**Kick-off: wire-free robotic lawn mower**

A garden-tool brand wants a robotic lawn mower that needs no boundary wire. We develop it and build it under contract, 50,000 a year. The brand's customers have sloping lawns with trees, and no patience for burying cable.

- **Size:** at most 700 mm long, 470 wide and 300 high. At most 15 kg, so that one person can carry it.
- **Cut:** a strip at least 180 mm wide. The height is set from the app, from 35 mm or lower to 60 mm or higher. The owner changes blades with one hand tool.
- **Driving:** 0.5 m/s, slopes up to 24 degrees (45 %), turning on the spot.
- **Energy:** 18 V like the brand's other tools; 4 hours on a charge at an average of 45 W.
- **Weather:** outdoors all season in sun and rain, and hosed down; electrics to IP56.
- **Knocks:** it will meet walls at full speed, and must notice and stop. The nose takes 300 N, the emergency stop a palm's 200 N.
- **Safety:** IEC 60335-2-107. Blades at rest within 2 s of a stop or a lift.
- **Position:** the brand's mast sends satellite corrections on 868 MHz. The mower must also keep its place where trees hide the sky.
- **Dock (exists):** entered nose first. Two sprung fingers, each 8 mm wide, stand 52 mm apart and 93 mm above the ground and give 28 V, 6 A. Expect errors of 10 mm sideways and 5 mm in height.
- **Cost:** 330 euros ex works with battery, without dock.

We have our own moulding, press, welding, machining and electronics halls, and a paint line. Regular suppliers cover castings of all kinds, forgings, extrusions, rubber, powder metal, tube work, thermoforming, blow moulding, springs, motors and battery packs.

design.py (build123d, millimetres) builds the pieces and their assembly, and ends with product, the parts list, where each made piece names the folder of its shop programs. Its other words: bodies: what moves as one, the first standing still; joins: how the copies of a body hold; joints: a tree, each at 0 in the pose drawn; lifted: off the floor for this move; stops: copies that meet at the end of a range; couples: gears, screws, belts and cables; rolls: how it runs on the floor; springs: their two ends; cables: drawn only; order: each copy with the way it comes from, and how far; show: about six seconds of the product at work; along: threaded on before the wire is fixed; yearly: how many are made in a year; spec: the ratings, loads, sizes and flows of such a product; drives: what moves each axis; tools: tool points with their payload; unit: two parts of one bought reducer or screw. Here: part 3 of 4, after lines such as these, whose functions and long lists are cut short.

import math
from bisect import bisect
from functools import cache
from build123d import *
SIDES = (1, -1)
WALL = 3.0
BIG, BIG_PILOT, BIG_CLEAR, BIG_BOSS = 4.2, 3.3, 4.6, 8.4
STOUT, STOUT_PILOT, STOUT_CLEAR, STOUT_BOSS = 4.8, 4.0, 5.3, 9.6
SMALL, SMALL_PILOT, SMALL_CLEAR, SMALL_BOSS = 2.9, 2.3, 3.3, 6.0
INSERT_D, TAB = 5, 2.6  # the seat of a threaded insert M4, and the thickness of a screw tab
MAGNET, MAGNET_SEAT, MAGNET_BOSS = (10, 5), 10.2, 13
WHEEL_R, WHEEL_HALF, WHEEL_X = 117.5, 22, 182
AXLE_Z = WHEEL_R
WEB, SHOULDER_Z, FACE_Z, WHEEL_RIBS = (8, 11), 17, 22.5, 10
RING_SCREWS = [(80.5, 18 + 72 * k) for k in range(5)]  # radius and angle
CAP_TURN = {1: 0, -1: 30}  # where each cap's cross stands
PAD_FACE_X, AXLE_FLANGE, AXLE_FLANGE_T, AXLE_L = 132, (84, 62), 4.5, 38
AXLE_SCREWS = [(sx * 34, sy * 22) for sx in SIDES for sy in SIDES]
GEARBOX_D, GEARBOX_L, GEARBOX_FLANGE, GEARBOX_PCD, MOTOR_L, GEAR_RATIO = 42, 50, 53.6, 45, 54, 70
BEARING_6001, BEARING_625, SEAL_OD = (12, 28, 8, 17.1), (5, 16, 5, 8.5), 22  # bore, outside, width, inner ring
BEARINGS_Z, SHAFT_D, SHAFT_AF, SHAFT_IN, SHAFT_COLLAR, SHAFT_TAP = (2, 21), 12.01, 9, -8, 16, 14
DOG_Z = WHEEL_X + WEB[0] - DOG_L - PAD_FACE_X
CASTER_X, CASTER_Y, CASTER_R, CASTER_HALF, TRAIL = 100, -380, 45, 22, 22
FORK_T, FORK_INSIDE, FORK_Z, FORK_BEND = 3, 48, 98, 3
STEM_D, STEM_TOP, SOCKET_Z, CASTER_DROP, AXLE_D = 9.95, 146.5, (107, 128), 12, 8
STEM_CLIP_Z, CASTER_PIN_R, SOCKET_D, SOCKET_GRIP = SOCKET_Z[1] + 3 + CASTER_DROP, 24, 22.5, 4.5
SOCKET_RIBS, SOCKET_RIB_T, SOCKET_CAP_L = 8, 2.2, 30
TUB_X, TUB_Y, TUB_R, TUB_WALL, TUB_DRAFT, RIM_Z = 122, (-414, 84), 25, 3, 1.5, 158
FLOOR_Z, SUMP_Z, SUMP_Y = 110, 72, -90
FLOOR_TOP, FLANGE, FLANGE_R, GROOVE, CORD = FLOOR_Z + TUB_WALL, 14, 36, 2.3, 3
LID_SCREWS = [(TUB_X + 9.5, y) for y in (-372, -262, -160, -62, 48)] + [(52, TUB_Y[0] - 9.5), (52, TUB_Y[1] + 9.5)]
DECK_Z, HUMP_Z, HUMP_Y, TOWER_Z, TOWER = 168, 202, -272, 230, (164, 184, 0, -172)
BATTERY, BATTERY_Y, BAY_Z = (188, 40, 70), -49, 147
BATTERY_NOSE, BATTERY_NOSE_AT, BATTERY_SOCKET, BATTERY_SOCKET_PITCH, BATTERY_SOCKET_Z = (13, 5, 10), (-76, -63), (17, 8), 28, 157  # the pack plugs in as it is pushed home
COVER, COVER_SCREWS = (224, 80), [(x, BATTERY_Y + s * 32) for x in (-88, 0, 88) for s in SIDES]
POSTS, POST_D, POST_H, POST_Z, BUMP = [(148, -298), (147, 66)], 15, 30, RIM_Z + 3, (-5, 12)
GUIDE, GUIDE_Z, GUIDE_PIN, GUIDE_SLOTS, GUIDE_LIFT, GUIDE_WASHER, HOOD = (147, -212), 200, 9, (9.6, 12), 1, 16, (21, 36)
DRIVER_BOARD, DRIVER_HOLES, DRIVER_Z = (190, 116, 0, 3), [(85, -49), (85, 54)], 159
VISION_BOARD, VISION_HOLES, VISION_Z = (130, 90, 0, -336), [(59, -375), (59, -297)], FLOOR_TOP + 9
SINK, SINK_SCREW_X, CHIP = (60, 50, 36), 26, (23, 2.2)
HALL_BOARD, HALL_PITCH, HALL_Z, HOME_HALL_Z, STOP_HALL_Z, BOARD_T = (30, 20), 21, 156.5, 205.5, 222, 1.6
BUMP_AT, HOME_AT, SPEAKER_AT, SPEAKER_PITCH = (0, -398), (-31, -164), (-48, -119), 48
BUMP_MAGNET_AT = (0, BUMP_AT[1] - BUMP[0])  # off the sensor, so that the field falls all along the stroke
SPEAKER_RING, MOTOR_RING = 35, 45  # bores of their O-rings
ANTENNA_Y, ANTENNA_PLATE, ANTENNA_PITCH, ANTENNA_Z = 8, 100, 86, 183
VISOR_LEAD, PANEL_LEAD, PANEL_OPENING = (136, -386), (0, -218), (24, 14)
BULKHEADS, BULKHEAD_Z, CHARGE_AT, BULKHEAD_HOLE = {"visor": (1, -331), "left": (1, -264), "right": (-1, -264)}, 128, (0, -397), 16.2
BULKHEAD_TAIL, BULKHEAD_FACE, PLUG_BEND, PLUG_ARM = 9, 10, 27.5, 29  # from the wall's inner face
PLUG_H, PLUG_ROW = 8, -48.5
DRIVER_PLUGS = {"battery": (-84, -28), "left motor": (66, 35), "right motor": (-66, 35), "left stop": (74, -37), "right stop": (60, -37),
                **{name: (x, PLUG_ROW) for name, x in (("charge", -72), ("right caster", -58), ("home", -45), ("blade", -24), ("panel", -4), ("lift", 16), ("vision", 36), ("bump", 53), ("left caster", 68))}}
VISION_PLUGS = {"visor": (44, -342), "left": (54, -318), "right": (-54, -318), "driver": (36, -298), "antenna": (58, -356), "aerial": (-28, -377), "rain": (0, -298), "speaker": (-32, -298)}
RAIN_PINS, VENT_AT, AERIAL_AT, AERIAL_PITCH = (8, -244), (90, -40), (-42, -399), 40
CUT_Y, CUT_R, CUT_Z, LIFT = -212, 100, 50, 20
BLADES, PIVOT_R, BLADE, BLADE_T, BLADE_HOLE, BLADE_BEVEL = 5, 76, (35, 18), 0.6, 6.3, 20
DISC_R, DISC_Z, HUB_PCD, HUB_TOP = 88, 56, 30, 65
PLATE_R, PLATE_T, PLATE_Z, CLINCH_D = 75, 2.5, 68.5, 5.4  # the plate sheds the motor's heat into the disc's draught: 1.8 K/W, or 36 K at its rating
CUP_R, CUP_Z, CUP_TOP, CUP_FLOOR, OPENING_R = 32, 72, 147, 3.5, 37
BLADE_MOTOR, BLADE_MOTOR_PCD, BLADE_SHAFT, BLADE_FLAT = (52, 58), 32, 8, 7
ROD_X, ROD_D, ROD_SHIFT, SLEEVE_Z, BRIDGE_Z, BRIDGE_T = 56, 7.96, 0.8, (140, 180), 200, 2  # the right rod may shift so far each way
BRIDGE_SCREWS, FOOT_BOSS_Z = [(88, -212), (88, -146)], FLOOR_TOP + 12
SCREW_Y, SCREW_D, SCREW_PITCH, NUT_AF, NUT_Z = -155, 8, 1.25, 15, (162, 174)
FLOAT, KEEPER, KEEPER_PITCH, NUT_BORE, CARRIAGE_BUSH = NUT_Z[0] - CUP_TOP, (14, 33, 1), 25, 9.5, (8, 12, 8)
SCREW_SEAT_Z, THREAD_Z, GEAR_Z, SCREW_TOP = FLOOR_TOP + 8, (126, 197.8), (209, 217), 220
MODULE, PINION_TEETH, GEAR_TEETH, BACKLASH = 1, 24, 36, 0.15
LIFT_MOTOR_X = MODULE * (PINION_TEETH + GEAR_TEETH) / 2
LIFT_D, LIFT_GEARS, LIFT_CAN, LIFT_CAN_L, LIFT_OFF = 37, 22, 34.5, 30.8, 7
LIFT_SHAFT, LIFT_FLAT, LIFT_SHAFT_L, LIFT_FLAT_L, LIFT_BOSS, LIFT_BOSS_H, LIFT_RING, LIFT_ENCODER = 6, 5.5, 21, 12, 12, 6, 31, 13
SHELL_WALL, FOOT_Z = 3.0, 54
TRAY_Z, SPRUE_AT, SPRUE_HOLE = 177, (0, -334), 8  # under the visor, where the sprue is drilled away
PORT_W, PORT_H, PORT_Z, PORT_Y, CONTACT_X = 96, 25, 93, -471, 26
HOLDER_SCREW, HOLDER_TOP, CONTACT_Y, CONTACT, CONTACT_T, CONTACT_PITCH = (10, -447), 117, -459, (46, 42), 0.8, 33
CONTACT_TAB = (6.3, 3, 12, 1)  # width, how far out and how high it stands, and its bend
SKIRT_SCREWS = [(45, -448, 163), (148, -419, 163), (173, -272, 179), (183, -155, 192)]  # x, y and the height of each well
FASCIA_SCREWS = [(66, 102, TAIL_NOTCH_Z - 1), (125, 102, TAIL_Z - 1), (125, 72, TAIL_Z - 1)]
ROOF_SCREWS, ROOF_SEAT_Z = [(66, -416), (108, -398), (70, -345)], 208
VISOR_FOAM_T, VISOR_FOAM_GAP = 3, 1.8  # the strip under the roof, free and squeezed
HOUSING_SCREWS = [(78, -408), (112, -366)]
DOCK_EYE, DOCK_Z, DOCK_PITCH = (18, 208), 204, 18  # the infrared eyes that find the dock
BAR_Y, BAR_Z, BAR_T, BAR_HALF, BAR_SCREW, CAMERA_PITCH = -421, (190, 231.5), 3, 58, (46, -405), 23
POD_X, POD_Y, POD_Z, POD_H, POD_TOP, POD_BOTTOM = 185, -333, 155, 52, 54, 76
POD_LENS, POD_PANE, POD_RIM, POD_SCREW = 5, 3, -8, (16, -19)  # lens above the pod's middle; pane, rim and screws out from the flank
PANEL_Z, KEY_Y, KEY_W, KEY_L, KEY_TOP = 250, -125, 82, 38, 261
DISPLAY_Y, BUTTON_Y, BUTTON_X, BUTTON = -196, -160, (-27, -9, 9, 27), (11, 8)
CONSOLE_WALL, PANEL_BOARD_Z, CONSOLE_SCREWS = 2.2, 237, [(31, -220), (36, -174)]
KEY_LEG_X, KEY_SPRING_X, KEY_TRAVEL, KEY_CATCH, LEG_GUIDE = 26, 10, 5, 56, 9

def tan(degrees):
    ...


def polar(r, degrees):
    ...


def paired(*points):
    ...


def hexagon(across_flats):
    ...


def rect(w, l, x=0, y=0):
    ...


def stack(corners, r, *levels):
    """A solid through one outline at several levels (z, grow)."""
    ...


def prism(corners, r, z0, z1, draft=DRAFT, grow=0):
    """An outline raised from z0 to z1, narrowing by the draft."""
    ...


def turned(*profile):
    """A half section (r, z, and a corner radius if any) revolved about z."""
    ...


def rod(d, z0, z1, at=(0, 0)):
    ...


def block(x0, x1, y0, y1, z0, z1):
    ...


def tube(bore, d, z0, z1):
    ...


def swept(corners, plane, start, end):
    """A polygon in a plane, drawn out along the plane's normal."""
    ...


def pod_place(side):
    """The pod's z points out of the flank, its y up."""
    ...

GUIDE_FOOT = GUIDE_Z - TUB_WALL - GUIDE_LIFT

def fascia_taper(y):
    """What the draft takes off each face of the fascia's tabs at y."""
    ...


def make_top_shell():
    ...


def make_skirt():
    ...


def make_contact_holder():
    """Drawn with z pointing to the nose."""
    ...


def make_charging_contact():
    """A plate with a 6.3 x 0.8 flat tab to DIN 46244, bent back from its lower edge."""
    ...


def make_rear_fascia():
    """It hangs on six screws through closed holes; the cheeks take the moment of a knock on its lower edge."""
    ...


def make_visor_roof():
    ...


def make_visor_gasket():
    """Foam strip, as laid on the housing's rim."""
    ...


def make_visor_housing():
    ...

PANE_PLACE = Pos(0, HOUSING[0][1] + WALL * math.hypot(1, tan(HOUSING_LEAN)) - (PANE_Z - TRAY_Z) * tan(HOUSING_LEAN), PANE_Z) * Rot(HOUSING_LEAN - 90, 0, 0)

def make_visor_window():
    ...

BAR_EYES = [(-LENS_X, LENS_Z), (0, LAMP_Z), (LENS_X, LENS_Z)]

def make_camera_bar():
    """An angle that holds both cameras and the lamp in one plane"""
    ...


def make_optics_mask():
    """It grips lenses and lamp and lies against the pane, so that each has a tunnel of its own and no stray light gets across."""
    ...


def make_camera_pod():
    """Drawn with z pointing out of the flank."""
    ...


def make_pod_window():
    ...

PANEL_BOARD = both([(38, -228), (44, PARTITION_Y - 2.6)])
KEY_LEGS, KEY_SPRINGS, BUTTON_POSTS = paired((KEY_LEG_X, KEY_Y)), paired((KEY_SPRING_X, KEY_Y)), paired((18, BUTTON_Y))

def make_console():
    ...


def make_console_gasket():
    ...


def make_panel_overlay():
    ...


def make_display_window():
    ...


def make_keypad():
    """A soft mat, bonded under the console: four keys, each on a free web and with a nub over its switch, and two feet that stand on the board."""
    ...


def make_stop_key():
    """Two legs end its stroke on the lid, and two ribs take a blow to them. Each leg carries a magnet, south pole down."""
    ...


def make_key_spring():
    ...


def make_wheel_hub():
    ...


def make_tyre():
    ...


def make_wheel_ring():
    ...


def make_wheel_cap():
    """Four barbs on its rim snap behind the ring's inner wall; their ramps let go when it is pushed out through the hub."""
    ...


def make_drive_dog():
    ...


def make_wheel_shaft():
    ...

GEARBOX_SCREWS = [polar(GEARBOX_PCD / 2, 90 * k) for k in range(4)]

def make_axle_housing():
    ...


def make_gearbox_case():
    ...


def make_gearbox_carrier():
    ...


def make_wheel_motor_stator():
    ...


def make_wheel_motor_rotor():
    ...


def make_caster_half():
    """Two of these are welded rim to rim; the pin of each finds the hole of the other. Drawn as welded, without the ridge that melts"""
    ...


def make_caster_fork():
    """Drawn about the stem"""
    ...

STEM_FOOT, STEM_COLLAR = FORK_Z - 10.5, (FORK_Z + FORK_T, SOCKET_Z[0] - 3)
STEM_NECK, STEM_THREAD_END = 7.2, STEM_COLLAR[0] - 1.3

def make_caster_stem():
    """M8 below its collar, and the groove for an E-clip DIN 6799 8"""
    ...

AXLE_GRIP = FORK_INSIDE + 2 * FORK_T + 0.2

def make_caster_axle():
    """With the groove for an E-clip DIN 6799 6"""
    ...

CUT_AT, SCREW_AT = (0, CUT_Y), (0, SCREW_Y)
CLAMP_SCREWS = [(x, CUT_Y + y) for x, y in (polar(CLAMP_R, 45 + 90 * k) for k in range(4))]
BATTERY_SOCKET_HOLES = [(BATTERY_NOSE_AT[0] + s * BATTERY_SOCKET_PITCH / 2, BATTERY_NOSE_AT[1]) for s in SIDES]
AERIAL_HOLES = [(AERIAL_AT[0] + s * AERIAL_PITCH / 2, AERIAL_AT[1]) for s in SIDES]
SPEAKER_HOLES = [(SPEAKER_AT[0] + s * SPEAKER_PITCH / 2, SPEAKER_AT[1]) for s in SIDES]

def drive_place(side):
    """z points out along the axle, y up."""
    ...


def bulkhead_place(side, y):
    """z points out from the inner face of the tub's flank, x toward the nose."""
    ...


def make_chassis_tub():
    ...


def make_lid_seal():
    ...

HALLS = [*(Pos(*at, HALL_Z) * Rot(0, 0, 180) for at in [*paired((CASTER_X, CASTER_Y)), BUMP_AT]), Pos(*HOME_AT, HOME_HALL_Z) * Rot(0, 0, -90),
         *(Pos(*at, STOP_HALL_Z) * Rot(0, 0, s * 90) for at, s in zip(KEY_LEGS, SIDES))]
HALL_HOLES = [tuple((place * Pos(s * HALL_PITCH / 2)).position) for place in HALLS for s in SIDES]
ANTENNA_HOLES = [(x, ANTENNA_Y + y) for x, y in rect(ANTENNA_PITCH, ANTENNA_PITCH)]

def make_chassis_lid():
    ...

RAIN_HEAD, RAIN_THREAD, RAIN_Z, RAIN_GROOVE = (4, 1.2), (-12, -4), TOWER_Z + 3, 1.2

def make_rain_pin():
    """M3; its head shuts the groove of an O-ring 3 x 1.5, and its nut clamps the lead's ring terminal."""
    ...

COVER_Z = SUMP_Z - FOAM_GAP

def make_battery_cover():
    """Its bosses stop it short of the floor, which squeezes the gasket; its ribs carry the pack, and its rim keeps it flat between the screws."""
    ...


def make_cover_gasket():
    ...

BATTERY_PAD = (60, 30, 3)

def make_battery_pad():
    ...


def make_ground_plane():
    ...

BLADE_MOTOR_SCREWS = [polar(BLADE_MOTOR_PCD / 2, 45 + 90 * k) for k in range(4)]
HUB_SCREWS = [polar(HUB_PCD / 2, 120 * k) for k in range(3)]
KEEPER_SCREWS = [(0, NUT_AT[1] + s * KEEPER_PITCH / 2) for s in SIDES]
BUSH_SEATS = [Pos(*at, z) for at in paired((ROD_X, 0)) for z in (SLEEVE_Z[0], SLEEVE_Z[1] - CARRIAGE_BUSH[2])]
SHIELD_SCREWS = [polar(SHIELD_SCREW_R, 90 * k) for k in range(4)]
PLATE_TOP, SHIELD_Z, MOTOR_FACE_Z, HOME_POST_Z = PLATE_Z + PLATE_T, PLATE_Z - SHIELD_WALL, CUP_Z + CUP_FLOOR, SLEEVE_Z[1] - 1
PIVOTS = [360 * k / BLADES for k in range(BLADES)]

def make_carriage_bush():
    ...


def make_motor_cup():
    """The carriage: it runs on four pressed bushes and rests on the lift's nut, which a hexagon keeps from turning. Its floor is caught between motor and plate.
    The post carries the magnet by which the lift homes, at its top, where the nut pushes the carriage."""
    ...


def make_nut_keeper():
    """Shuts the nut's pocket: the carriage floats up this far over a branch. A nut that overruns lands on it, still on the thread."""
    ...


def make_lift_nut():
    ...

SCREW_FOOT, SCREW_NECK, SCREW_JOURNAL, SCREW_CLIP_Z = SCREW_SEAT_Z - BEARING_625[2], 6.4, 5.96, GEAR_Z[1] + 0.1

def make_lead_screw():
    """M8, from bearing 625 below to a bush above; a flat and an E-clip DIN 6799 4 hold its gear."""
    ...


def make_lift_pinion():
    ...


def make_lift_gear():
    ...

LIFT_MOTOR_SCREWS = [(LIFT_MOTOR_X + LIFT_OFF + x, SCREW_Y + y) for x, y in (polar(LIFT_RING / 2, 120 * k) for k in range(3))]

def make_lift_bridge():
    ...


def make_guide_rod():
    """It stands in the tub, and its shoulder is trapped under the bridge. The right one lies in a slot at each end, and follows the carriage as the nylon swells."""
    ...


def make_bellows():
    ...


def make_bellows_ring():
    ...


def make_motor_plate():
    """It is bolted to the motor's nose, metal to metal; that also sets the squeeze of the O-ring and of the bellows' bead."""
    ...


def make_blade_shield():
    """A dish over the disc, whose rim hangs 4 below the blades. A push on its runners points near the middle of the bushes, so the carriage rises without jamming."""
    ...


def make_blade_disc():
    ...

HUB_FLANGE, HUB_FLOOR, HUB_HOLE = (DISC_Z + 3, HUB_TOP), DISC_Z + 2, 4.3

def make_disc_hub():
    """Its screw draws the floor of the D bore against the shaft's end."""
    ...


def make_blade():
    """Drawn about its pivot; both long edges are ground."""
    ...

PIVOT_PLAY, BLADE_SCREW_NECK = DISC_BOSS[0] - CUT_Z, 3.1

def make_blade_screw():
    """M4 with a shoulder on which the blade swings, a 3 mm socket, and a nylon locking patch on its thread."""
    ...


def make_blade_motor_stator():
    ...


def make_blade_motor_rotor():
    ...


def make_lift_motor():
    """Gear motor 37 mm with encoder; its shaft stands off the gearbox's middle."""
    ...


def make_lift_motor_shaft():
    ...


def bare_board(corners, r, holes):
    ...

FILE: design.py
BOARDS = {  # outline, corner radius, holes
    "driver": (rect(*DRIVER_BOARD), 6, [(3.2, at) for at in paired(*DRIVER_HOLES)]),
    "vision": (rect(*VISION_BOARD), 4, [(3.2, at) for at in paired(*VISION_HOLES, (SINK_SCREW_X, VISION_BOARD[3]))]),
    "panel": (PANEL_BOARD, 3, [(3.2, at) for at in paired(*CONSOLE_SCREWS)]),
    "hall": (rect(*HALL_BOARD), 2, [(3.2, at) for at in paired((HALL_PITCH / 2, 0))])}


def make_driver_board():
    return bare_board(*BOARDS["driver"])


def make_vision_board():
    return bare_board(*BOARDS["vision"])


def make_panel_board():
    return bare_board(*BOARDS["panel"])


def make_hall_board():
    return bare_board(*BOARDS["hall"])


def sink_section():
    """Two feet that bridge the processor and its pad, and nine fins."""
    half, top, gap, fins = SINK[0] / 2, SINK[2], CHIP[1] + 0.8, 9
    pitch = (SINK[0] - 2) / (fins - 1)
    comb = [p for k in range(fins) for x in [half - k * pitch] for p in ((x, gap + 5), (x, top), (x - 2, top), (x - 2, gap + 5))][1:-1]
    return [(-half, 0), (8 - half, 0), (8 - half, gap), (half - 8, gap), (half - 8, 0), (half, 0), *comb]


def make_heat_sink():
    with BuildPart() as sink:
        add(swept(sink_section(), Plane.XZ, -SINK[1] / 2, SINK[1] / 2))
        add([rod(3, 0, CHIP[1] + 5.8, at) for at in paired((SINK_SCREW_X, 0))], mode=Mode.SUBTRACT)
    return sink.part


def slab(w, l, h, r=1):
    with BuildPart() as part:
        with BuildSketch():
            RectangleRounded(w, l, r)
        extrude(amount=h)
    return part.part

def make_battery():
    with BuildPart() as pack:
        add(slab(*BATTERY, 8))
        fillet(pack.edges().filter_by(Plane.XY), 2)
        add(Pos(BATTERY_NOSE_AT[0], BATTERY_NOSE_AT[1] - BATTERY_Y, BATTERY[2]) * slab(*BATTERY_NOSE))  # the shroud of its contacts
        chamfer(pack.edges().group_by(Axis.Z)[-1], 0.8)
    return pack.part


def make_battery_socket():
    """Drawn about its flange's seat."""
    mouth, end = BAY_Z + 1 - BATTERY_SOCKET_Z, BAY_Z - 1.5 + BATTERY_NOSE[2] - BATTERY_SOCKET_Z
    with BuildPart() as socket:
        add([Pos(0, 0, mouth) * slab(*BATTERY_SOCKET, 6 - mouth), slab(BATTERY_SOCKET_PITCH + 8, BATTERY_SOCKET[1], 2.5, 3)])
        add(stack(rect(*BATTERY_NOSE[:2]), 1, (mouth, 0.9), (mouth + 1, 0.1), (end, 0.1)), mode=Mode.SUBTRACT)
        with GridLocations(BATTERY_SOCKET_PITCH, 0, 2, 1):
            Hole(SMALL_CLEAR / 2)
    return socket.part


def optic(front):
    """A module that looks along z from its flange, with a socket behind."""
    with BuildPart() as module:
        add([Pos(0, 0, -3) * slab(30, 18, 3, 2), block(-8, 8, -9, 9, -5.5, -3), block(-5, 5, -2.5, 2.5, -9, -5), front])
        with GridLocations(CAMERA_PITCH, 0, 2, 1):
            Hole(SMALL_CLEAR / 2)
    return module.part


def make_camera():
    return optic(turned((0, 0), (6, 0), (6, 5), (6.5, 5), (6.5, 10), (4.6, 10), (4, 9), (0, 9.8)))  # M12 x 0.5 lens


def make_headlamp():
    return optic(turned((0, 0), (4.5, 0), (6.5, 9), (6.5, 10), (5.5, 10), (2.5, 6), (0, 7.5)))


def make_dock_sensor():
    x, y = DOCK_EYE[0], DOCK_EYE[1] - DOCK_Z
    with BuildPart() as sensor:
        add([Pos(0, 1.5, -3) * slab(44, 10, 3, 2), *(Pos(*at) * turned((0, 0), (2, 0), (2, 7, 1.9), (0, 7)) for at in paired((x, y)))])
        with GridLocations(DOCK_PITCH, 0, 2, 1):
            Hole(SMALL_CLEAR / 2)
    return sensor.part


def make_speaker():
    with BuildPart() as speaker:
        add([turned((17.5, 0), (20, 0), (20, 10), (12, 13), (11, 17), (0, 17), (0, 6), (5, 6)), Pos(0, 0, 7) * slab(SPEAKER_PITCH + 8, 10, 3, 4.9)])
        with GridLocations(SPEAKER_PITCH, 0, 2, 1):
            Hole(SMALL_CLEAR / 2)
    return speaker.part


def make_aerial():
    return bare_board(rect(AERIAL_PITCH + 8, 14), 2, [(SMALL_CLEAR, at) for at in paired((AERIAL_PITCH / 2, 0))])


def make_antenna():
    with BuildPart() as antenna:
        add([slab(56, 56, 6, 6), Pos(0, 0, 6) * slab(42, 42, 5, 5), rod(5, -5, 0)])
    return antenna.part


# ================================================================ Standard parts
def tapping_screw(d, length):
    with BuildPart() as screw:
        add(turned((0, -length), (0.1 * d, -length), (d / 2, 0.8 * d - length), (d / 2, 0), (0.95 * d, 0), (0.95 * d, 0.48 * d), (0.62 * d, 0.83 * d), (0, 0.83 * d)))
        add([prism(rect(*size), 0, 0.84 * d, 0.35 * d, 5) for size in ((d, d / 4), (d / 4, d))], mode=Mode.SUBTRACT)
    return screw.part


def button_screw(d, length):
    head, high, key = {3: (5.7, 1.65, 2), 4: (7.6, 2.2, 2.5), 6: (10.5, 3.3, 4)}[d]
    with BuildPart() as screw:
        add(turned((0, -length), (0.39 * d, -length), (d / 2, 0.12 * d - length), (d / 2, 0), (head / 2, 0), (head / 2, 0.2 * high), (0.33 * head, high, 0.5 * high), (0, high)))
        add(prism(hexagon(key), 0, 0.35 * high, high, 0), mode=Mode.SUBTRACT)
    return screw.part


def nut(d, across, high):
    r, edge = across / 2, 0.06 * across
    with BuildPart() as part:
        add(prism(hexagon(across), 0, 0, high, 0) & turned((d / 2, 0), (r, 0), (1.17 * r, edge), (1.17 * r, high - edge), (r, high), (d / 2, high)))
    return part.part


def make_lock_nut():
    with BuildPart() as part:
        add([nut(8, 13, 6.8), turned((4, 6.8), (6.1, 6.8), (6.1, 8.3), (5.2, 9.2), (4, 9.2))])
    return part.part


def e_clip(groove, outside, t):
    with BuildPart() as clip:
        add(tube(groove, outside, 0, t))
        add(swept([(0, -0.42 * groove), (outside, -0.6 * groove), (outside, 0.6 * groove), (0, 0.42 * groove)], Plane.XY, 0, t), mode=Mode.SUBTRACT)
    return clip.part


def flanged_bush(bore, d, length, flange, t, edge):
    """The flange seats on z = 0, the body lies below it."""
    with BuildPart() as bush:
        add(turned((bore / 2, t - length), (d / 2, t - length), (d / 2, 0), (flange / 2, 0), (flange / 2, t), (bore / 2, t)))
        rims = bush.edges().filter_by(GeomType.CIRCLE).group_by(Axis.Z)
        chamfer(rims[0] + rims[-1], edge)
    return bush.part


def bearing_rings(bore, outside, width, inner):
    return tube(bore, inner, 0, width), tube(inner + 0.1, outside, 0, width)


def make_shaft_seal():
    return turned((7.5, 0), (10.65, 0), (11, 0.7), (11, 6.3), (10.65, 7), (9.7, 7), (9.6, 2), (8.1, 2), (7.8, 3), (8.5, 5.6), (7.6, 6.6), (6, 5), (7.4, 2))


def make_visor_seal():
    """For a 12 mm hole; the panel lies under z = 0, and a barb catches behind it. Its bore is drawn stretched round its lead."""
    return turned((2.5, -WALL - 2.5), (5.4, -WALL - 2.5), (6.6, -WALL), (6, -WALL), (6, 0), (8, 0), (8, 2, 0.8), (2.5, 2))


def make_bulkhead():
    """M12 panel socket with an M16 x 1.5 neck; its flange lies on z = 0, and has the groove for an O-ring 16 x 1.5. The contacts are left out"""
    face = BULKHEAD_FACE
    return turned((0, -BULKHEAD_TAIL), (8, -BULKHEAD_TAIL), (8, -3), (10.5, -3), (10.5, 0), (9.9, 0), (9.9, -1.15), (8, -1.15), (8, face - 0.4), (7.6, face), (6, face), (6, 1), (0, 1))


def make_angled_plug():
    """Drawn as it sits in its socket; the cable leaves along +x."""
    face = BULKHEAD_FACE
    with BuildPart() as plug:
        add(turned((0, 1.5), (5.6, 1.5), (6, 1.9), (6, face), (10, face), (10, face + 5.5), (9.4, face + 5.5), (9.4, PLUG_BEND + 9.5, 5), (0, PLUG_BEND + 9.5)))
        add(Pos(0, 0, PLUG_BEND) * Rot(0, 90, 0) * turned((0, 0), (8.7, 0), (8.7, PLUG_ARM, 3), (0, PLUG_ARM)))
    return plug.part


def make_clinch_nut():
    return turned((2, -0.9), (CLINCH_D / 2, -0.9), (CLINCH_D / 2, 0), (3.95, 0), (3.95, 2), (2, 2))


def make_socket_cap():
    """Stretched over a caster's socket, it shuts the way for water along the stem."""
    return turned((10.75, 0), (12.2, 0), (12.2, SOCKET_CAP_L, 2.2), (0, SOCKET_CAP_L), (0, SOCKET_CAP_L - 1.2), (10.75, SOCKET_CAP_L - 1.2, 1))


def make_vent():
    """With the groove for an O-ring 12 x 2 under its head."""
    return turned((3, -6), (5.6, -6), (6.5, -TUB_WALL), (6, -TUB_WALL), (6, 1.5), (8.7, 1.5), (8.7, 0), (10, 0), (10, 5, 2), (0, 5), (0, 3), (3, 3))


def post_parts():
    """A rubber mount: lower plate with a tapped hole, rubber, and upper plate with a stud."""
    r = POST_D / 2
    return (turned((2, 0), (r, 0), (r, 1.5), (3.5, 1.5), (3.5, 7), (0, 7), (0, 6), (2, 6)),
            turned((3.5, 1.5), (r, 1.5), (r, POST_H - 1.5), (0, POST_H - 1.5), (0, 7), (3.5, 7)),
            turned((0, POST_H - 1.5), (r, POST_H - 1.5), (r, POST_H), (2, POST_H), (2, POST_H + 8), (0, POST_H + 8)))


# ================================================================ Places
FLIP = Rot(180, 0, 0)
CUTTER = Pos(*CUT_AT)
PINION_PLACE = Pos(LIFT_MOTOR_X, SCREW_Y) * Rot(0, 0, 180 / PINION_TEETH)
DRIVES = [drive_place(s) for s in SIDES]
WHEELS = [place * Pos(0, 0, WHEEL_X - PAD_FACE_X) for place in DRIVES]
CASTERS = [Pos(s * CASTER_X, CASTER_Y) for s in SIDES]
CASTER_AXLES = [place * Pos(FORK_INSIDE / 2 + FORK_T, TRAIL, CASTER_R) * Rot(0, -90, 0) for place in CASTERS]
PODS = [pod_place(s) for s in SIDES]
EYES = [Pos(x, BAR_Y, z) * Rot(90, 0, 0) for x, z in BAR_EYES]
DOCK_SENSOR = Pos(0, BAR_Y, DOCK_Z) * Rot(90, 0, 0)
CAMERAS = [EYES[0], EYES[2], *(place * Pos(0, POD_LENS, POD_RIM) for place in PODS)]
CONTACTS = [Plane((s * CONTACT_X, CONTACT_Y, PORT_Z), x_dir=(0, 0, -1), z_dir=(0, 1, 0)).location for s in SIDES]
SOCKETS = {**{name: bulkhead_place(*at) for name, at in BULKHEADS.items()}, "charge": Plane((*CHARGE_AT, FLOOR_TOP), x_dir=(0, -1, 0), z_dir=(0, 0, -1)).location}
BLADE_PLACES = [CUTTER * Rot(0, 0, a) * Pos(PIVOT_R, 0, CUT_Z) for a in PIVOTS]
VISION_TOP, DRIVER_TOP = VISION_Z + BOARD_T, DRIVER_Z + BOARD_T
CHIP_AT = (0, VISION_BOARD[3])


def down(places, z):
    return [Pos(*at[:2], z) for at in places]


def up(places, z):
    return [Pos(*at[:2], z) * FLIP for at in places]


def pair(place, pitch, z, turn=Rot()):
    return [place * Pos(s * pitch / 2, 0, z) * turn for s in SIDES]


# Every screw's place, by the name of its piece
SCREWS = {
    "Lid screw": down(paired(*LID_SCREWS), POST_Z),
    "Cover screw": up(COVER_SCREWS, COVER_Z - TUB_WALL),
    "Axle housing screw": [place * Pos(*at, AXLE_FLANGE_T) for place in DRIVES for at in AXLE_SCREWS],
    "Bellows screw": up(CLAMP_SCREWS, FLOOR_Z - 4),
    "Skirt screw": [Pos(x, y, z - WALL) * FLIP for x, y, z in paired(*SKIRT_SCREWS)],
    "Fascia screw": [Pos(x, y, z - WALL + fascia_taper(y)) * FLIP for x, y, z in paired(*FASCIA_SCREWS)],
    "Roof screw": up(paired(*ROOF_SCREWS), ROOF_SEAT_Z - WALL),
    "Visor screw": up(paired(*HOUSING_SCREWS), TRAY_Z - SHELL_WALL),
    "Bridge screw": down(paired(*BRIDGE_SCREWS), FOOT_BOSS_Z + BRIDGE_T),
    "Ring screw": [place * Pos(*polar(*p), WEB[0]) * FLIP for place in WHEELS for p in RING_SCREWS],
    "Board screw": [*down(paired(*DRIVER_HOLES), DRIVER_TOP), *down(paired(*VISION_HOLES), VISION_TOP), *up(ANTENNA_HOLES, ANTENNA_Z)],
    "Pod screw": [*(place * Pos(x, POD_H / 2 - 3, z) * Rot(90, 0, 0) for place in PODS for x, z in paired(POD_SCREW)), *(p for place in CAMERAS[2:] for p in pair(place, CAMERA_PITCH, -3, FLIP))],
    "Bracket screw": [*down(paired(BAR_SCREW), BAR_Z[0] + BAR_T), *up(paired(HOLDER_SCREW), HOLDER_TOP - TAB)],
    "Sensor screw": [*(Pos(*at) * FLIP for at in HALL_HOLES), *down(SPEAKER_HOLES, FLOOR_TOP + 10), *down(AERIAL_HOLES, VISION_TOP)],
    "Socket screw": down(BATTERY_SOCKET_HOLES, BATTERY_SOCKET_Z + 2.5),
    "Camera screw": [*(p for place in EYES for p in pair(place, CAMERA_PITCH, -3, FLIP)), *pair(DOCK_SENSOR, DOCK_PITCH, -3, FLIP)],
    "Contact screw": [p for place in CONTACTS for p in pair(place, CONTACT_PITCH, CONTACT_T)],
    "Console screw": up(paired(*CONSOLE_SCREWS), TOWER_Z - TUB_WALL),
    "Gearbox screw": [place * Pos(*at, AXLE_FLANGE_T + 1) for place in DRIVES for at in GEARBOX_SCREWS],
    "Lift motor screw": down(LIFT_MOTOR_SCREWS, BRIDGE_Z + BRIDGE_T),
    "Heat sink screw": up(paired((SINK_SCREW_X, CHIP_AT[1])), VISION_Z),
    "Blade motor screw": [CUTTER * p for p in up(BLADE_MOTOR_SCREWS, PLATE_Z)],
    "Shield screw": [CUTTER * p for p in up(SHIELD_SCREWS, SHIELD_Z - 1)],
    "Disc screw": [CUTTER * p for p in (*up(HUB_SCREWS, DISC_Z), Pos(0, 0, DISC_Z - 1) * FLIP)],
    "Keeper screw": [CUTTER * p for p in up(KEEPER_SCREWS, CUP_TOP - KEEPER[2])],
    "Guide screw": up(paired(GUIDE), GUIDE_FOOT - 1),
    "Post screw": up(paired(*POSTS), RIM_Z),
    "Wheel screw": [place * Pos(0, 0, WEB[1] + 1.6) for place in WHEELS]}
SCREW_SIZES = {
    **dict.fromkeys(["Lid screw", "Cover screw", "Axle housing screw", "Bellows screw", "Skirt screw", "Roof screw", "Visor screw", "Guide screw", "Bridge screw"], ("TAPPING ", BIG, 13)),
    **dict.fromkeys(["Ring screw", "Board screw", "Pod screw", "Bracket screw", "Sensor screw", "Keeper screw", "Socket screw"], ("TAPPING ", SMALL, 9.5)),
    **dict.fromkeys(["Camera screw", "Heat sink screw"], ("ISO7380 M", 3, 6)),
    **dict.fromkeys(["Disc screw", "Post screw", "Shield screw"], ("ISO7380 M", 4, 8)),
    "Fascia screw": ("TAPPING ", STOUT, 13), "Console screw": ("TAPPING ", SMALL, 19), "Gearbox screw": ("ISO7380 M", 3, 10), "Lift motor screw": ("ISO7380 M", 3, 5),
    "Contact screw": ("TAPPING ", SMALL, 6.5), "Blade motor screw": ("ISO7380 M", 4, 10), "Wheel screw": ("ISO7380 M", 6, 16)}


def copies(piece, places):
    return [place * piece for place in places]


def screws(name):
    kind, d, length = SCREW_SIZES[name]
    return copies((tapping_screw if kind == "TAPPING " else button_screw)(d, length), SCREWS[name])


if __name__ == "__main__":
    wheel_inner, wheel_outer = bearing_rings(*BEARING_6001)
    screw_inner, screw_outer = bearing_rings(*BEARING_625)
    post_foot, post_rubber, post_stud = post_parts()
    wheel_bearings = [place * Pos(0, 0, z) for place in DRIVES for z in BEARINGS_Z]
    posts = down(paired(*POSTS), POST_Z)
    magnet, bulkhead, angled_plug = rod(MAGNET[0], 0, MAGNET[1]), make_bulkhead(), make_angled_plug()
    assembly = Compound(children=[
        make_chassis_tub(),  # Chassis tub-1
        make_chassis_lid(),  # Chassis lid-1
        make_lid_seal(),  # Lid seal-1
        make_top_shell(),  # Top shell-1
        make_skirt(),  # Skirt-1
        make_rear_fascia(),  # Rear fascia-1
        make_visor_roof(),  # Visor roof-1
        make_visor_housing(),  # Visor housing-1
        PANE_PLACE * make_visor_window(),  # Visor window-1
        make_visor_gasket(),  # Visor gasket-1
        make_optics_mask(),  # Optics mask-1
        make_camera_bar(),  # Camera bar-1
        *copies(make_camera(), CAMERAS),  # Camera
        EYES[1] * make_headlamp(),  # Headlamp-1
        DOCK_SENSOR * make_dock_sensor(),  # Dock sensor-1
        *copies(make_camera_pod(), PODS),  # Camera pod
        *copies(make_pod_window(), [place * Pos(0, 0, POD_PANE) for place in PODS]),  # Pod window
        Plane.XZ.location * make_contact_holder(),  # Contact holder-1
        *copies(make_charging_contact(), CONTACTS),  # Charging contact
        *copies(post_foot, posts),  # Post foot
        *copies(post_rubber, posts),  # Post rubber
        *copies(post_stud, posts),  # Post stud
        *copies(tube(4, INSERT_D, -8, 0), [*up(paired(*POSTS), POST_Z + POST_H), *(place * Pos(0, 0, PIVOT_PLAY) * FLIP for place in BLADE_PLACES)]),  # Insert
        make_console(),  # Console-1
        Pos(0, 0, TOWER_Z) * make_console_gasket(),  # Console gasket-1
        Pos(0, 0, PANEL_Z) * make_panel_overlay(),  # Panel overlay-1
        Pos(0, DISPLAY_Y, PANEL_Z - 1) * make_display_window(),  # Display window-1
        make_keypad(),  # Keypad-1
        make_stop_key(),  # Stop key-1
        *copies(make_key_spring(), down(KEY_SPRINGS, TOWER_Z)),  # Key spring
        *copies(magnet, [*(place * Pos(0, 0, STEM_TOP) for place in CASTERS), Pos(*HOME_AT, HOME_POST_Z - MAGNET[1]), *down(KEY_LEGS, TOWER_Z + KEY_TRAVEL)]),  # Magnet
        Pos(*BUMP_MAGNET_AT, DECK_Z + 2) * magnet,  # Bump magnet-1
        *copies(make_rain_pin(), down(paired(RAIN_PINS), RAIN_Z)),  # Rain pin
        *copies(Solid.make_torus(2.25, 0.75), down(paired(RAIN_PINS), RAIN_Z - RAIN_GROOVE / 2)),  # Rain pin O-ring
        *copies(nut(3, 5.5, 2.4), up(paired(RAIN_PINS), TOWER_Z - TUB_WALL)),  # Rain pin nut
        *copies(make_wheel_hub(), WHEELS),  # Wheel hub
        *copies(make_tyre(), WHEELS),  # Tyre
        *copies(make_wheel_ring(), WHEELS),  # Wheel ring
        *copies(make_wheel_cap(), [place * Rot(0, 0, CAP_TURN[s]) for place, s in zip(WHEELS, SIDES)]),  # Wheel cap
        *copies(tube(6.4, 18, 0, 1.6), [place * Pos(0, 0, WEB[1]) for place in WHEELS]),  # Wheel washer
        *copies(make_drive_dog(), [place * Pos(0, 0, DOG_Z) for place in DRIVES]),  # Drive dog
        *copies(make_wheel_shaft(), DRIVES),  # Wheel shaft
        *copies(make_axle_housing(), DRIVES),  # Axle housing
        *copies(wheel_inner, wheel_bearings),  # Wheel bearing inner ring
        *copies(wheel_outer, wheel_bearings),  # Wheel bearing outer ring
        *copies(make_shaft_seal(), [place * Pos(0, 0, AXLE_L) * FLIP for place in DRIVES]),  # Shaft seal
        *copies(Solid.make_torus(29, 1), [place * Pos(0, 0, -0.75) for place in DRIVES]),  # Axle O-ring
        *copies(make_gearbox_case(), DRIVES),  # Wheel gearbox case
        *copies(make_gearbox_carrier(), DRIVES),  # Wheel gearbox carrier
        *copies(make_wheel_motor_stator(), DRIVES),  # Wheel motor stator
        *copies(make_wheel_motor_rotor(), DRIVES),  # Wheel motor rotor
        *copies(make_caster_fork(), CASTERS),  # Caster fork
        *copies(make_caster_stem(), CASTERS),  # Caster stem
        *copies(make_lock_nut(), [place * Pos(0, 0, FORK_Z) * FLIP for place in CASTERS]),  # Stem nut
        *copies(e_clip(8, 16, 1), [place * Pos(0, 0, STEM_CLIP_Z) * Rot(0, 0, -90) for place in CASTERS]),  # Stem clip
        *copies(flanged_bush(10, 16, 10, 22, 3, 0.4), [place * end for place in CASTERS for end in (Pos(0, 0, SOCKET_Z[0]) * FLIP, Pos(0, 0, SOCKET_Z[1]))]),  # Caster bush
        *copies(make_socket_cap(), [place * Pos(0, 0, SOCKET_Z[1] - SOCKET_GRIP) for place in CASTERS]),  # Socket cap
        *copies(make_caster_half(), [place * Pos(0, TRAIL, CASTER_R) * Rot(0, 90 * s, 0) for place in CASTERS for s in SIDES]),  # Caster wheel half
        *copies(make_caster_axle(), CASTER_AXLES),  # Caster axle
        *copies(e_clip(6, 12, 0.7), [place * Pos(0, 0, AXLE_GRIP) for place in CASTER_AXLES]),  # Axle clip
        CUTTER * make_motor_cup(),  # Motor cup-1
        *copies(make_carriage_bush(), [CUTTER * place for place in BUSH_SEATS]),  # Carriage bush
        Pos(*SCREW_AT, CUP_TOP - KEEPER[2]) * make_nut_keeper(),  # Nut keeper-1
        Pos(*CUT_AT, MOTOR_FACE_Z - 0.75) * Solid.make_torus(MOTOR_RING / 2 + 1, 1),  # Motor O-ring-1
        CUTTER * make_blade_motor_stator(),  # Blade motor stator-1
        CUTTER * make_blade_motor_rotor(),  # Blade motor rotor-1
        Pos(*CUT_AT, PLATE_Z) * make_motor_plate(),  # Motor plate-1
        *copies(make_clinch_nut(), [CUTTER * place for place in down(SHIELD_SCREWS, PLATE_TOP)]),  # Clinch nut
        CUTTER * make_blade_shield(),  # Blade shield-1
        CUTTER * make_bellows(),  # Bellows-1
        CUTTER * make_bellows_ring(),  # Bellows ring-1
        CUTTER * make_disc_hub(),  # Disc hub-1
        CUTTER * make_blade_disc(),  # Blade disc-1
        *copies(tube(4.3, 12, -1, 0), [SCREWS["Disc screw"][-1], *SCREWS["Shield screw"]]),  # Large washer
        *copies(tube(4.3, GUIDE_WASHER, -1, 0), SCREWS["Guide screw"]),  # Guide washer
        *copies(make_blade(), BLADE_PLACES),  # Blade
        *copies(make_blade_screw(), BLADE_PLACES),  # Blade screw
        *copies(make_guide_rod(), down(paired((ROD_X, CUT_Y)), FLOOR_TOP)),  # Guide rod
        make_lift_bridge(),  # Lift bridge-1
        Pos(*SCREW_AT) * make_lead_screw(),  # Lead screw-1
        Pos(*SCREW_AT, NUT_Z[0]) * make_lift_nut(),  # Lift nut-1
        Pos(*SCREW_AT, SCREW_FOOT) * screw_inner,  # Screw bearing inner ring-1
        Pos(*SCREW_AT, SCREW_FOOT) * screw_outer,  # Screw bearing outer ring-1
        Pos(*SCREW_AT, BRIDGE_Z) * FLIP * flanged_bush(6, 10, 6, 14, 2, 0.3),  # Screw bush-1
        Pos(*SCREW_AT, GEAR_Z[0]) * make_lift_gear(),  # Lift gear-1
        Pos(*SCREW_AT, SCREW_CLIP_Z) * Rot(0, 0, 90) * e_clip(4, 9, 0.7),  # Gear clip-1
        PINION_PLACE * Pos(0, 0, GEAR_Z[0]) * make_lift_pinion(),  # Lift pinion-1
        Pos(LIFT_MOTOR_X, SCREW_Y, BRIDGE_Z) * Rot(0, 0, 90) * make_lift_motor(),  # Lift motor-1
        PINION_PLACE * Pos(0, 0, BRIDGE_Z) * make_lift_motor_shaft(),  # Lift motor shaft-1
        Pos(0, BATTERY_Y, BAY_Z - BATTERY[2] - 2) * make_battery(),  # Battery-1
        Pos(*BATTERY_NOSE_AT, BATTERY_SOCKET_Z) * make_battery_socket(),  # Battery socket-1
        *copies(make_battery_pad(), down(paired((BATTERY_PAD[0] / 2 + 2, BATTERY_Y)), BAY_Z - 2)),  # Battery pad
        make_battery_cover(),  # Battery cover-1
        Pos(0, BATTERY_Y, COVER_Z) * make_cover_gasket(),  # Cover gasket-1
        Pos(0, 0, DRIVER_Z) * make_driver_board(),  # Driver board-1
        Pos(0, 0, VISION_Z) * make_vision_board(),  # Vision board-1
        Pos(*CHIP_AT, VISION_TOP) * slab(CHIP[0], *CHIP, 0.5),  # Processor-1
        Pos(*CHIP_AT, VISION_TOP + CHIP[1]) * slab(CHIP[0] - 1, CHIP[0] - 1, 1),  # Thermal pad-1
        Pos(*CHIP_AT, VISION_TOP) * make_heat_sink(),  # Heat sink-1
        Pos(0, 0, PANEL_BOARD_Z) * make_panel_board(),  # Panel board-1
        *copies(make_hall_board(), HALLS),  # Hall board
        Pos(*SPEAKER_AT, FLOOR_TOP) * make_speaker(),  # Speaker-1
        Pos(*SPEAKER_AT, FLOOR_TOP - 0.75) * Solid.make_torus(SPEAKER_RING / 2 + 1, 1),  # Speaker O-ring-1
        Pos(0, ANTENNA_Y, ANTENNA_Z) * make_ground_plane(),  # Ground plane-1
        Pos(0, ANTENNA_Y, ANTENNA_Z + 1) * make_antenna(),  # Satellite antenna-1
        Pos(*AERIAL_AT, VISION_Z) * make_aerial(),  # Radio aerial-1
        Pos(*VISOR_LEAD, TRAY_Z + WALL) * make_visor_seal(),  # Visor seal-1
        SOCKETS["visor"] * bulkhead,  # Visor socket-1
        *copies(bulkhead, [SOCKETS["left"], SOCKETS["right"]]),  # Camera socket
        SOCKETS["charge"] * bulkhead,  # Charge socket-1
        *copies(Solid.make_torus(8.75, 0.75), [place * Pos(0, 0, -0.575) for place in SOCKETS.values()]),  # Socket O-ring
        *copies(nut(16, 19, 3), [place * Pos(0, 0, TUB_WALL) for place in SOCKETS.values()]),  # Socket nut
        SOCKETS["visor"] * angled_plug,  # Visor plug-1
        *copies(angled_plug, [SOCKETS["left"], SOCKETS["right"]]),  # Camera plug
        SOCKETS["charge"] * angled_plug,  # Charge plug-1
        Pos(*VENT_AT, HUMP_Z) * make_vent(),  # Breather vent-1
        Pos(*VENT_AT, HUMP_Z + 0.75) * Solid.make_torus(7, 1),  # Vent O-ring-1
        *copies(tube(3.2, 6, -1, 0), SCREWS["Gearbox screw"]),  # Sealing ring
        *screws("Lid screw"),  # Lid screw
        *screws("Cover screw"),  # Cover screw
        *screws("Axle housing screw"),  # Axle housing screw
        *screws("Bellows screw"),  # Bellows screw
        *screws("Skirt screw"),  # Skirt screw
        *screws("Fascia screw"),  # Fascia screw
        *screws("Roof screw"),  # Roof screw
        *screws("Visor screw"),  # Visor screw
        *screws("Bridge screw"),  # Bridge screw
        *screws("Ring screw"),  # Ring screw
        *screws("Board screw"),  # Board screw
        *screws("Pod screw"),  # Pod screw
        *screws("Bracket screw"),  # Bracket screw
        *screws("Sensor screw"),  # Sensor screw
        *screws("Camera screw"),  # Camera screw
        *screws("Contact screw"),  # Contact screw
        *screws("Console screw"),  # Console screw
        *screws("Gearbox screw"),  # Gearbox screw
        *screws("Lift motor screw"),  # Lift motor screw
        *screws("Heat sink screw"),  # Heat sink screw
        *screws("Blade motor screw"),  # Blade motor screw
        *screws("Shield screw"),  # Shield screw
        *screws("Socket screw"),  # Socket screw
        *screws("Disc screw"),  # Disc screw
        *screws("Keeper screw"),  # Keeper screw
        *screws("Guide screw"),  # Guide screw
        *screws("Post screw"),  # Post screw
        *screws("Wheel screw"),  # Wheel screw
    ])

# ================================================================ Product
PALE, SLATE, GREY, BLACK, SOOT = "#d3d6da plastic", "#484d54 plastic", "#626972 plastic", "#0e0e10 plastic", "#232426 plastic"
TINTED = "#202428 clear"
X, Y, Z = [1, 0, 0], [0, 1, 0], [0, 0, 1]
ABOVE, BELOW, FRONT, REAR = Z, [0, 0, -1], [0, -1, 0], Y
FLANKS = [(1, "left", 1), (2, "right", -1)]  # copy number, name, side
WHEEL_DRIVE = "brushless motor 42 mm 18 V 25 W 3000 rpm with Hall sensors and planetary gearbox 70:1"
BLADE_DRIVE = "brushless motor 52 mm 18 V 80 W 3000 rpm 0.25 N m with Hall sensors, thermistor, sealed bearings and shaft seal"
LIFT_DRIVE = "gear motor 37 mm, 12 V, 200 rpm, 0.18 N m, encoder"
POST = "rubber buffer mount 15 x 30 M4, 70 Shore A, stud and tapped hole"
CODINGS = {"Visor": "A, 12 pins, 30 V, 1.5 A", "Camera": "A, 4 pins, 250 V, 4 A", "Charge": "T, 4 pins, 63 V, 12 A"}


def made(name, material, finish, **more):
    return {name: {"folder": name.lower().replace(" ", "_"), "material": material, "finish": finish, **more}}

def bought(name, what, material=None, finish=None, grams=None, **more):
    return {name: {"bought": what, **({"material": material, "finish": finish, "grams": grams} if material else {}), **more}}


def thread(d, at, z0, z1, male=False):
    return {"male": male, "d": d, "pitch": {3: 0.5, 4: 0.7, 6: 1, 8: SCREW_PITCH, 12: 1, 16: 1.5}[d], "from": [*at, z0], "to": [*at, z1]}


def of(name, *numbers):
    """Copies by number; a screw's name alone gives all its copies."""
    return [f"{name}-{k}" for k in numbers or range(1, len(SCREWS[name]) + 1)]


def nth(name, k, count):
    """The k-th set of count copies."""
    return of(name, *range((k - 1) * count + 1, k * count + 1))


def put(names, way=None, travel=30, **more):
    return {"put": names if isinstance(names, list) else [names], **({"from": list(way), "travel": travel} if way else {}), **more}


def group(name, *steps):
    return {"group": name, "steps": list(steps)}


def way_of(place, axis=(0, 0, 1)):
    return [round(v, 4) for v in (place * Pos(*axis)).position - place.position]


def drive_steps(k, name, s):
    out, inward = [s, 0, 0], [-s, 0, 0]
    rings = [[f"Wheel bearing {ring} ring-{2 * k - j}" for ring in ("inner", "outer")] for j in (1, 0)]
    return [group(f"{name} shaft", put(f"Wheel shaft-{k}"), put(rings[0], inward), put(rings[1], out, 45)),
            group(f"{name} drive", put(f"Axle housing-{k}"), put(f"@{name} shaft", inward, 65), put(f"Shaft seal-{k}", out),
                  put([f"{part}-{k}" for part in ("Wheel gearbox case", "Wheel gearbox carrier", "Wheel motor stator", "Wheel motor rotor")], inward), put(nth("Sealing ring", k, 4), out, 45), put(nth("Gearbox screw", k, 4), out, 45)),
            put(f"Axle O-ring-{k}", out), put(f"@{name} drive", out, 125), put(nth("Axle housing screw", k, 4), out, 45)]


def caster_steps(k, name, s):
    return [put(f"Caster bush-{2 * k - 1}", BELOW), put(f"Caster bush-{2 * k}", ABOVE),
            group(f"{name} roller", put(f"Caster wheel half-{2 * k - 1}"), put(f"Caster wheel half-{2 * k}", [-1, 0, 0])),
            group(f"{name} caster", put(f"Caster fork-{k}"), put(f"Caster stem-{k}", ABOVE), put(f"Stem nut-{k}", BELOW), put(f"@{name} roller", BELOW, 70),
                  put(f"Caster axle-{k}", X, 65), put(f"Axle clip-{k}", way_of(CASTER_AXLES[0], (-1, 0, 0)), 15)),
            put(f"@{name} caster", BELOW, 60), put(f"Stem clip-{k}", REAR, 16), put(f"Magnet-{k}", ABOVE), put(f"Socket cap-{k}", ABOVE, 45)]


def socket_steps(k, name, place):
    return [group(f"{name} fitted", put(name), put(f"Socket O-ring-{k}", way_of(place), 15)), put(f"@{name} fitted", way_of(place, (0, 0, -1)), 14), put(f"Socket nut-{k}", way_of(place), 12)]


def plug_step(name, place):
    """A plug comes up between skirt and tub, and is then pushed home."""
    return put(name, path=[[round(BULKHEAD_FACE * v, 3) for v in way_of(place)], [0, 0, -100]])


def pod_steps(k, name, s):
    out, inward = way_of(PODS[k - 1]), way_of(PODS[k - 1], (0, 0, -1))
    return [group(f"{name} pod", put(f"Camera pod-{k}"), put(f"Pod window-{k}", out), put(f"Camera-{k + 2}", inward), put(nth("Pod screw", k + 2, 2), inward)),
            put(f"@{name} pod", BELOW, 70), put(nth("Pod screw", k, 2), BELOW, 60)]


def wheel_steps(k, name, s):
    out = [s, 0, 0]
    return [group(f"{name} wheel", put(f"Wheel hub-{k}"), put(f"Tyre-{k}", out, 50), put(f"Wheel ring-{k}", out), put(nth("Ring screw", k, 5), [-s, 0, 0], 45)),
            put(f"Drive dog-{k}", out), put(f"@{name} wheel", out, 55), put(f"Wheel washer-{k}", out), put(f"Wheel screw-{k}", out), put(f"Wheel cap-{k}", out)]


def cable(d, colour, *runs):
    """Each run is a body and the corners of the cable's way on it, which it rounds at 3.5 diameters; from one run to the next it hangs free."""
    through = []
    for body, *corners in runs:
        points = [Vector(*p) for p in corners]
        ways = [(b - a).normalized() for a, b in zip(points, points[1:])]
        marks = [(points[0], ways[0])]
        for p, a, b in zip(points[1:], ways, ways[1:]):
            lead = 3.5 * d * tan(a.get_angle(b) / 2)
            marks += [(p - a * lead, a), (p + b * lead, b)]
        through += [[body, *([round(v, 3) for v in u] for u in mark)] for mark in [*marks, (points[-1], ways[-1])]]
    return {"d": d, "finish": f"{colour} rubber", "through": through}


def to_driver(name, z):
    """The last two corners of a cable that comes down from height z into a plug of the driver board."""
    return (*DRIVER_PLUGS[name], z), (*DRIVER_PLUGS[name], DRIVER_TOP + PLUG_H)


def to_vision(name, z, dx=0, dy=0):
    x, y = VISION_PLUGS[name]
    return (x + dx, y + dy, z), (x + dx, y + dy, VISION_TOP + PLUG_H / 2)


def on(place, *point):
    return tuple((place * Pos(*point)).position)


def visor_cable(x, y, z, dy):
    """From the back of a camera, the lamp or the dock sensor to the visor's one lead."""
    return cable(2.5, "black", ("shell", (x, y, z), (x, SPLICE[1] + dy, z), (SPLICE[0] - 12, SPLICE[1] + dy / 4, SPLICE[2]), SPLICE))


def flank_cables(k, name, s):
    eye, hall, key = [on(PODS[k - 1], 0, POD_LENS, POD_RIM - z) for z in (9, 10)], HALL_PLUGS[k - 1], HALL_PLUGS[k + 3]
    socket, tail, (x, y, z) = (s * (PAD_FACE_X - GEARBOX_L - MOTOR_L - 2.5), 0), SOCKET_TAILS[name], PLUG_ENDS[name]
    charge, level = [(p[0] + 1.3 * s, *p[1:]) for p in (PLUG_ENDS["charge"], SOCKET_TAILS["charge"])], 144 + 1.5 * s
    return [
        cable(5, "black", ("chassis", (*socket, AXLE_Z + 16), (*socket, 152.5), (s * 72, 71, 152.5), (s * 72, 71, 191), *to_driver(f"{name} motor", 191))),
        cable(4, "black", ("shell", *eye), ("chassis", (x, y - 21, z + 19), (x, y - 13, z), (x, y, z))),
        cable(3.5, "black", ("chassis", tail, (s * 92, *tail[1:]), (s * 85, -300, tail[2]), (s * 78, -318, 148), *to_vision(name, 148))),
        cable(3.5, "grey", ("chassis", hall, (hall[0], -300, hall[2]), (s * 97, -250, hall[2]), (s * 97, -120, 184), (s * 97, -90, 184), *to_driver(f"{name} caster", 184))),
        cable(3.5, "grey", ("chassis", key, (s * 52, *key[1:]), (s * 52, -102, 208), (s * 50, -96, 193 + 2 * s), *to_driver(f"{name} stop", 193 + 2 * s))),
        cable(2.5, "red" if s > 0 else "black", ("shell", (s * CONTACT_X, CONTACT_Y + 12, TAB_Z), (s * CONTACT_X, CHARGE_LOOP[1] - sum(BUMP) / 2, TAB_Z)),
              ("chassis", (s * CHARGE_LOOP[0], CHARGE_LOOP[1], charge[0][2]), *((across, charge[0][1] - 10, charge[0][2]) for across in (s * CHARGE_LOOP[0], charge[0][0])), charge[0])),
        cable(2.5, "red" if s > 0 else "black", ("chassis", charge[1], (*charge[1][:2], level), (-70, -372, level), (-111, -330, level), (-111, -150, level),
                                                 (-111, -100, 180 + 1.5 * s), *((x - 2 * s, y, z + 1.5 * s * (z > 179)) for x, y, z in to_driver("charge", 180)))),
        cable(1.5, "white", ("chassis", (s * RAIN_PINS[0], RAIN_PINS[1], RAIN_Z + RAIN_THREAD[0]), (s * RAIN_PINS[0], RAIN_PINS[1], 212), (s, -258, 198), (s, -258, 145), *to_vision("rain", 145, s)))]


TAB_Z, SPLICE = PORT_Z - CONTACT[1] / 2 - CONTACT_TAB[1], (76, -382, 202)
CHARGE_LOOP = (48, -422)  # here each charging lead doubles back, in a loop that rolls with the bumper
HALL_PLUGS = [on(place, 0, -HALL_BOARD[1] / 2, BOARD_T + 1.5) for place in HALLS]
SOCKET_TAILS, PLUG_ENDS = ({name: on(place, *point) for name, place in SOCKETS.items()} for point in ((0, 0, -BULKHEAD_TAIL), (PLUG_ARM, 0, PLUG_BEND)))
SOCKET_NAMES = ["Visor socket-1", "Camera socket-1", "Camera socket-2", "Charge socket-1"]
BLADE_SOCKET = (0, CUT_Y - 14, MOTOR_FACE_Z + BLADE_MOTOR[1] + 5)
LIFT_SOCKET = (LIFT_MOTOR_X + LIFT_OFF + 11, SCREW_Y, BRIDGE_Z - LIFT_GEARS - LIFT_CAN_L - 9.5)

product = {
    "name": "Wire-free robotic lawn mower",
    "yearly": 50000,
    "pieces": {
        **made("Top shell", "ASA", PALE), **made("Skirt", "ASA", SLATE), **made("Rear fascia", "ASA", SLATE), **made("Visor roof", "ASA", GREY),
        **made("Visor housing", "PC", BLACK), **made("Visor window", "PC", TINTED), **made("Optics mask", "silicone", "black rubber"), **made("Camera bar", "aluminium 5052-H32", "black paint"),
        **made("Camera pod", "ASA", SLATE), **made("Pod window", "PC", BLACK), **made("Contact holder", "PBT-GF30 V0", SLATE), **made("Charging contact", "brass C260", "nickel"),
        **made("Console", "ASA", SOOT), **made("Panel overlay", "PC", BLACK), **made("Display window", "PC", TINTED), **made("Keypad", "TPU", "dark grey rubber"), **made("Stop key", "ASA", "#e3242b plastic"),
        **made("Key spring", "stainless steel 304", "stainless steel"), **made("Rain pin", "stainless steel 304", "stainless steel", threads=[thread(3, (0, 0), *RAIN_THREAD, True)]),
        **made("Wheel hub", "PP-GF30", SOOT), **made("Tyre", "TPE", "black rubber"), **made("Wheel ring", "ASA", PALE), **made("Wheel cap", "ASA", SOOT),
        **made("Drive dog", "sintered stainless steel", "steel"), **made("Wheel shaft", "stainless steel 303", "stainless steel"), **made("Axle housing", "aluminium A380", "aluminium"),
        **made("Caster fork", "galvanised steel DX51D", "black paint"), **made("Caster stem", "stainless steel 304", "stainless steel", threads=[thread(8, (0, 0), STEM_FOOT, STEM_THREAD_END, True)]),
        **made("Caster wheel half", "PA6", SOOT), **made("Caster axle", "stainless steel 304", "stainless steel"),
        **made("Chassis tub", "PP-GF30", SOOT), **made("Chassis lid", "PP-GF30", SOOT), **made("Battery cover", "PP-GF30", SOOT),
        **made("Cover gasket", "foam", "black foam"), **made("Console gasket", "foam", "black foam"), **made("Battery pad", "foam", "black foam"),
        **made("Motor cup", "PA6-GF30", "#3a3c40 plastic"), **made("Motor plate", "aluminium 5052-H32", "aluminium"), **made("Blade shield", "PP-GF30", SOOT), **made("Bellows", "rubber EPDM", "black rubber"), **made("Bellows ring", "PA6-GF30", SOOT),
        **made("Disc hub", "sintered stainless steel", "steel", threads=[thread(4, at, *HUB_FLANGE) for at in HUB_SCREWS]), **made("Blade disc", "PA6-GF30", "#3a3c40 plastic"), **made("Blade", "stainless steel 420", "stainless steel"),
        **made("Blade screw", "stainless steel 304", "stainless steel", threads=[thread(4, (0, 0), PIVOT_PLAY + 1, PIVOT_PLAY + 8, True)]),
        **made("Guide rod", "hardened shaft steel", "steel"), **made("Lift bridge", "galvanised steel DX51D", "zinc steel"), **made("Nut keeper", "galvanised steel DX51D", "zinc steel"),
        **made("Lead screw", "stainless steel 303", "stainless steel", threads=[thread(SCREW_D, (0, 0), *THREAD_Z, True)]),
        **made("Lift nut", "sintered bronze", "bronze", threads=[thread(SCREW_D, (0, 0), 0, NUT_Z[1] - NUT_Z[0])]),
        **made("Lift gear", "acetal (POM)", "white plastic"), **made("Lift pinion", "PA6", "#d8cfb0 plastic"),
        **made("Driver board", "FR4", "green"), **made("Vision board", "FR4", "green"), **made("Panel board", "FR4", "green"), **made("Hall board", "FR4", "green"),
        **made("Heat sink", "aluminium 6063-T6", "aluminium"), **made("Ground plane", "galvanised steel DX51D", "zinc steel"),
        **bought("Wheel gearbox case", WHEEL_DRIVE, "steel", "steel", 230, threads=[thread(3, at, 0, -6) for at in GEARBOX_SCREWS]),
        **bought("Wheel gearbox carrier", WHEEL_DRIVE, "steel", "blackened steel", 150),
        **bought("Wheel motor stator", WHEEL_DRIVE, "steel", "zinc steel", 320), **bought("Wheel motor rotor", WHEEL_DRIVE, "steel", "steel", 95),
        **bought("Blade motor stator", BLADE_DRIVE, "steel", "black paint", 450, threads=[thread(4, at, PLATE_TOP, PLATE_TOP + 9) for at in BLADE_MOTOR_SCREWS]),
        **bought("Blade motor rotor", BLADE_DRIVE, "steel", "steel", 145, threads=[thread(4, (0, 0), HUB_FLOOR, HUB_FLOOR + 11)]),
        **bought("Lift motor", LIFT_DRIVE, "steel", "zinc steel", 165, threads=[thread(3, (x, y - LIFT_OFF), 0, -5) for x, y in (polar(LIFT_RING / 2, 30 + 60 * k) for k in range(6))]),
        **bought("Lift motor shaft", LIFT_DRIVE, "steel", "steel", 7),
        **bought("Battery", "lithium-ion pack 18 V 12 Ah 216 Wh, 5S4P 18650, with protection board, thermistor and blade contacts", "PVC", "#2456b0 plastic", 1150),
        **bought("Battery socket", "floating blind-mate battery connector, 3 blades, 20 A, with lead", "PBT-GF30", "black plastic", 6),
        **bought("Camera", "waterproof USB camera module 3.3 V 0.5 W with M12 x 0.5 lens", "PC", "#30343c plastic", 12),
        **bought("Headlamp", "LED module 3 W 5 V with reflector", "aluminium", "chrome", 8),
        **bought("Dock sensor", "twin infrared receiver module 38 kHz, 3.3 V", "PC", "#4a4e56 plastic", 2),
        **bought("Processor", "eight-core vision processor with stacked memory, BGA 23 x 23, 5 W", "epoxy", "black plastic", 3),
        **bought("Thermal pad", "self-adhesive thermal gap pad 22 x 22 x 1", "silicone", "grey rubber", 1.5),
        **bought("Speaker", "waterproof loudspeaker 40 mm, 8 ohm, 2 W", "steel", "black paint", 32),
        **bought("Satellite antenna", "multi-band active GNSS patch antenna 56 x 56, 3.3 V, self-adhesive", "ceramic", "#d9cfba plastic", 95),
        **bought("Radio aerial", "printed aerial 868 MHz, 48 x 14, with coaxial lead", "FR4", "black plastic", 2),
        **bought("Lid seal", "silicone O-ring cord 3 mm, joined to a ring", "silicone", "#c8622c rubber", 12),
        **bought("Visor gasket", f"self-adhesive closed-cell EPDM foam sealing strip 3 x {VISOR_FOAM_T}, 0.8 m", "foam", "black foam", 1),
        **bought("Visor seal", "push-in sealing grommet IP67 for a 12 mm hole in a 3 mm panel, for one 5 mm lead", "rubber EPDM", "black rubber", 1),
        **{name: piece for use, coding in CODINGS.items() for name, piece in {
            **bought(f"{use} socket", f"circular connector M12 {coding}, IP67, panel, rear mount", "brass", "nickel", 20, threads=[thread(16, (0, 0), 0, BULKHEAD_FACE, True), thread(12, (0, 0), 1, BULKHEAD_FACE)]),
            **bought(f"{use} plug", f"circular cable plug M12 {coding}, IP67, angled", "PA6", "black plastic", 23, threads=[thread(12, (0, 0), 1.5, BULKHEAD_FACE, True)])}.items()},
        **bought("Socket nut", "panel nut M16 x 1.5, 19 across flats", "brass", "nickel", 2.8, threads=[thread(16, (0, 0), 0, 3)]),
        **bought("Socket cap", f"push-on rubber end cap, bore 21.5, {SOCKET_CAP_L} long", "rubber EPDM", "black rubber", 5),
        **bought("Breather vent", "snap-in membrane vent for a 12 mm hole, IP67", "PA6", "black plastic", 2),
        **bought("Shaft seal", "rotary shaft seal 12 x 22 x 7, type A, nbr", "rubber", "black rubber", 4.1),
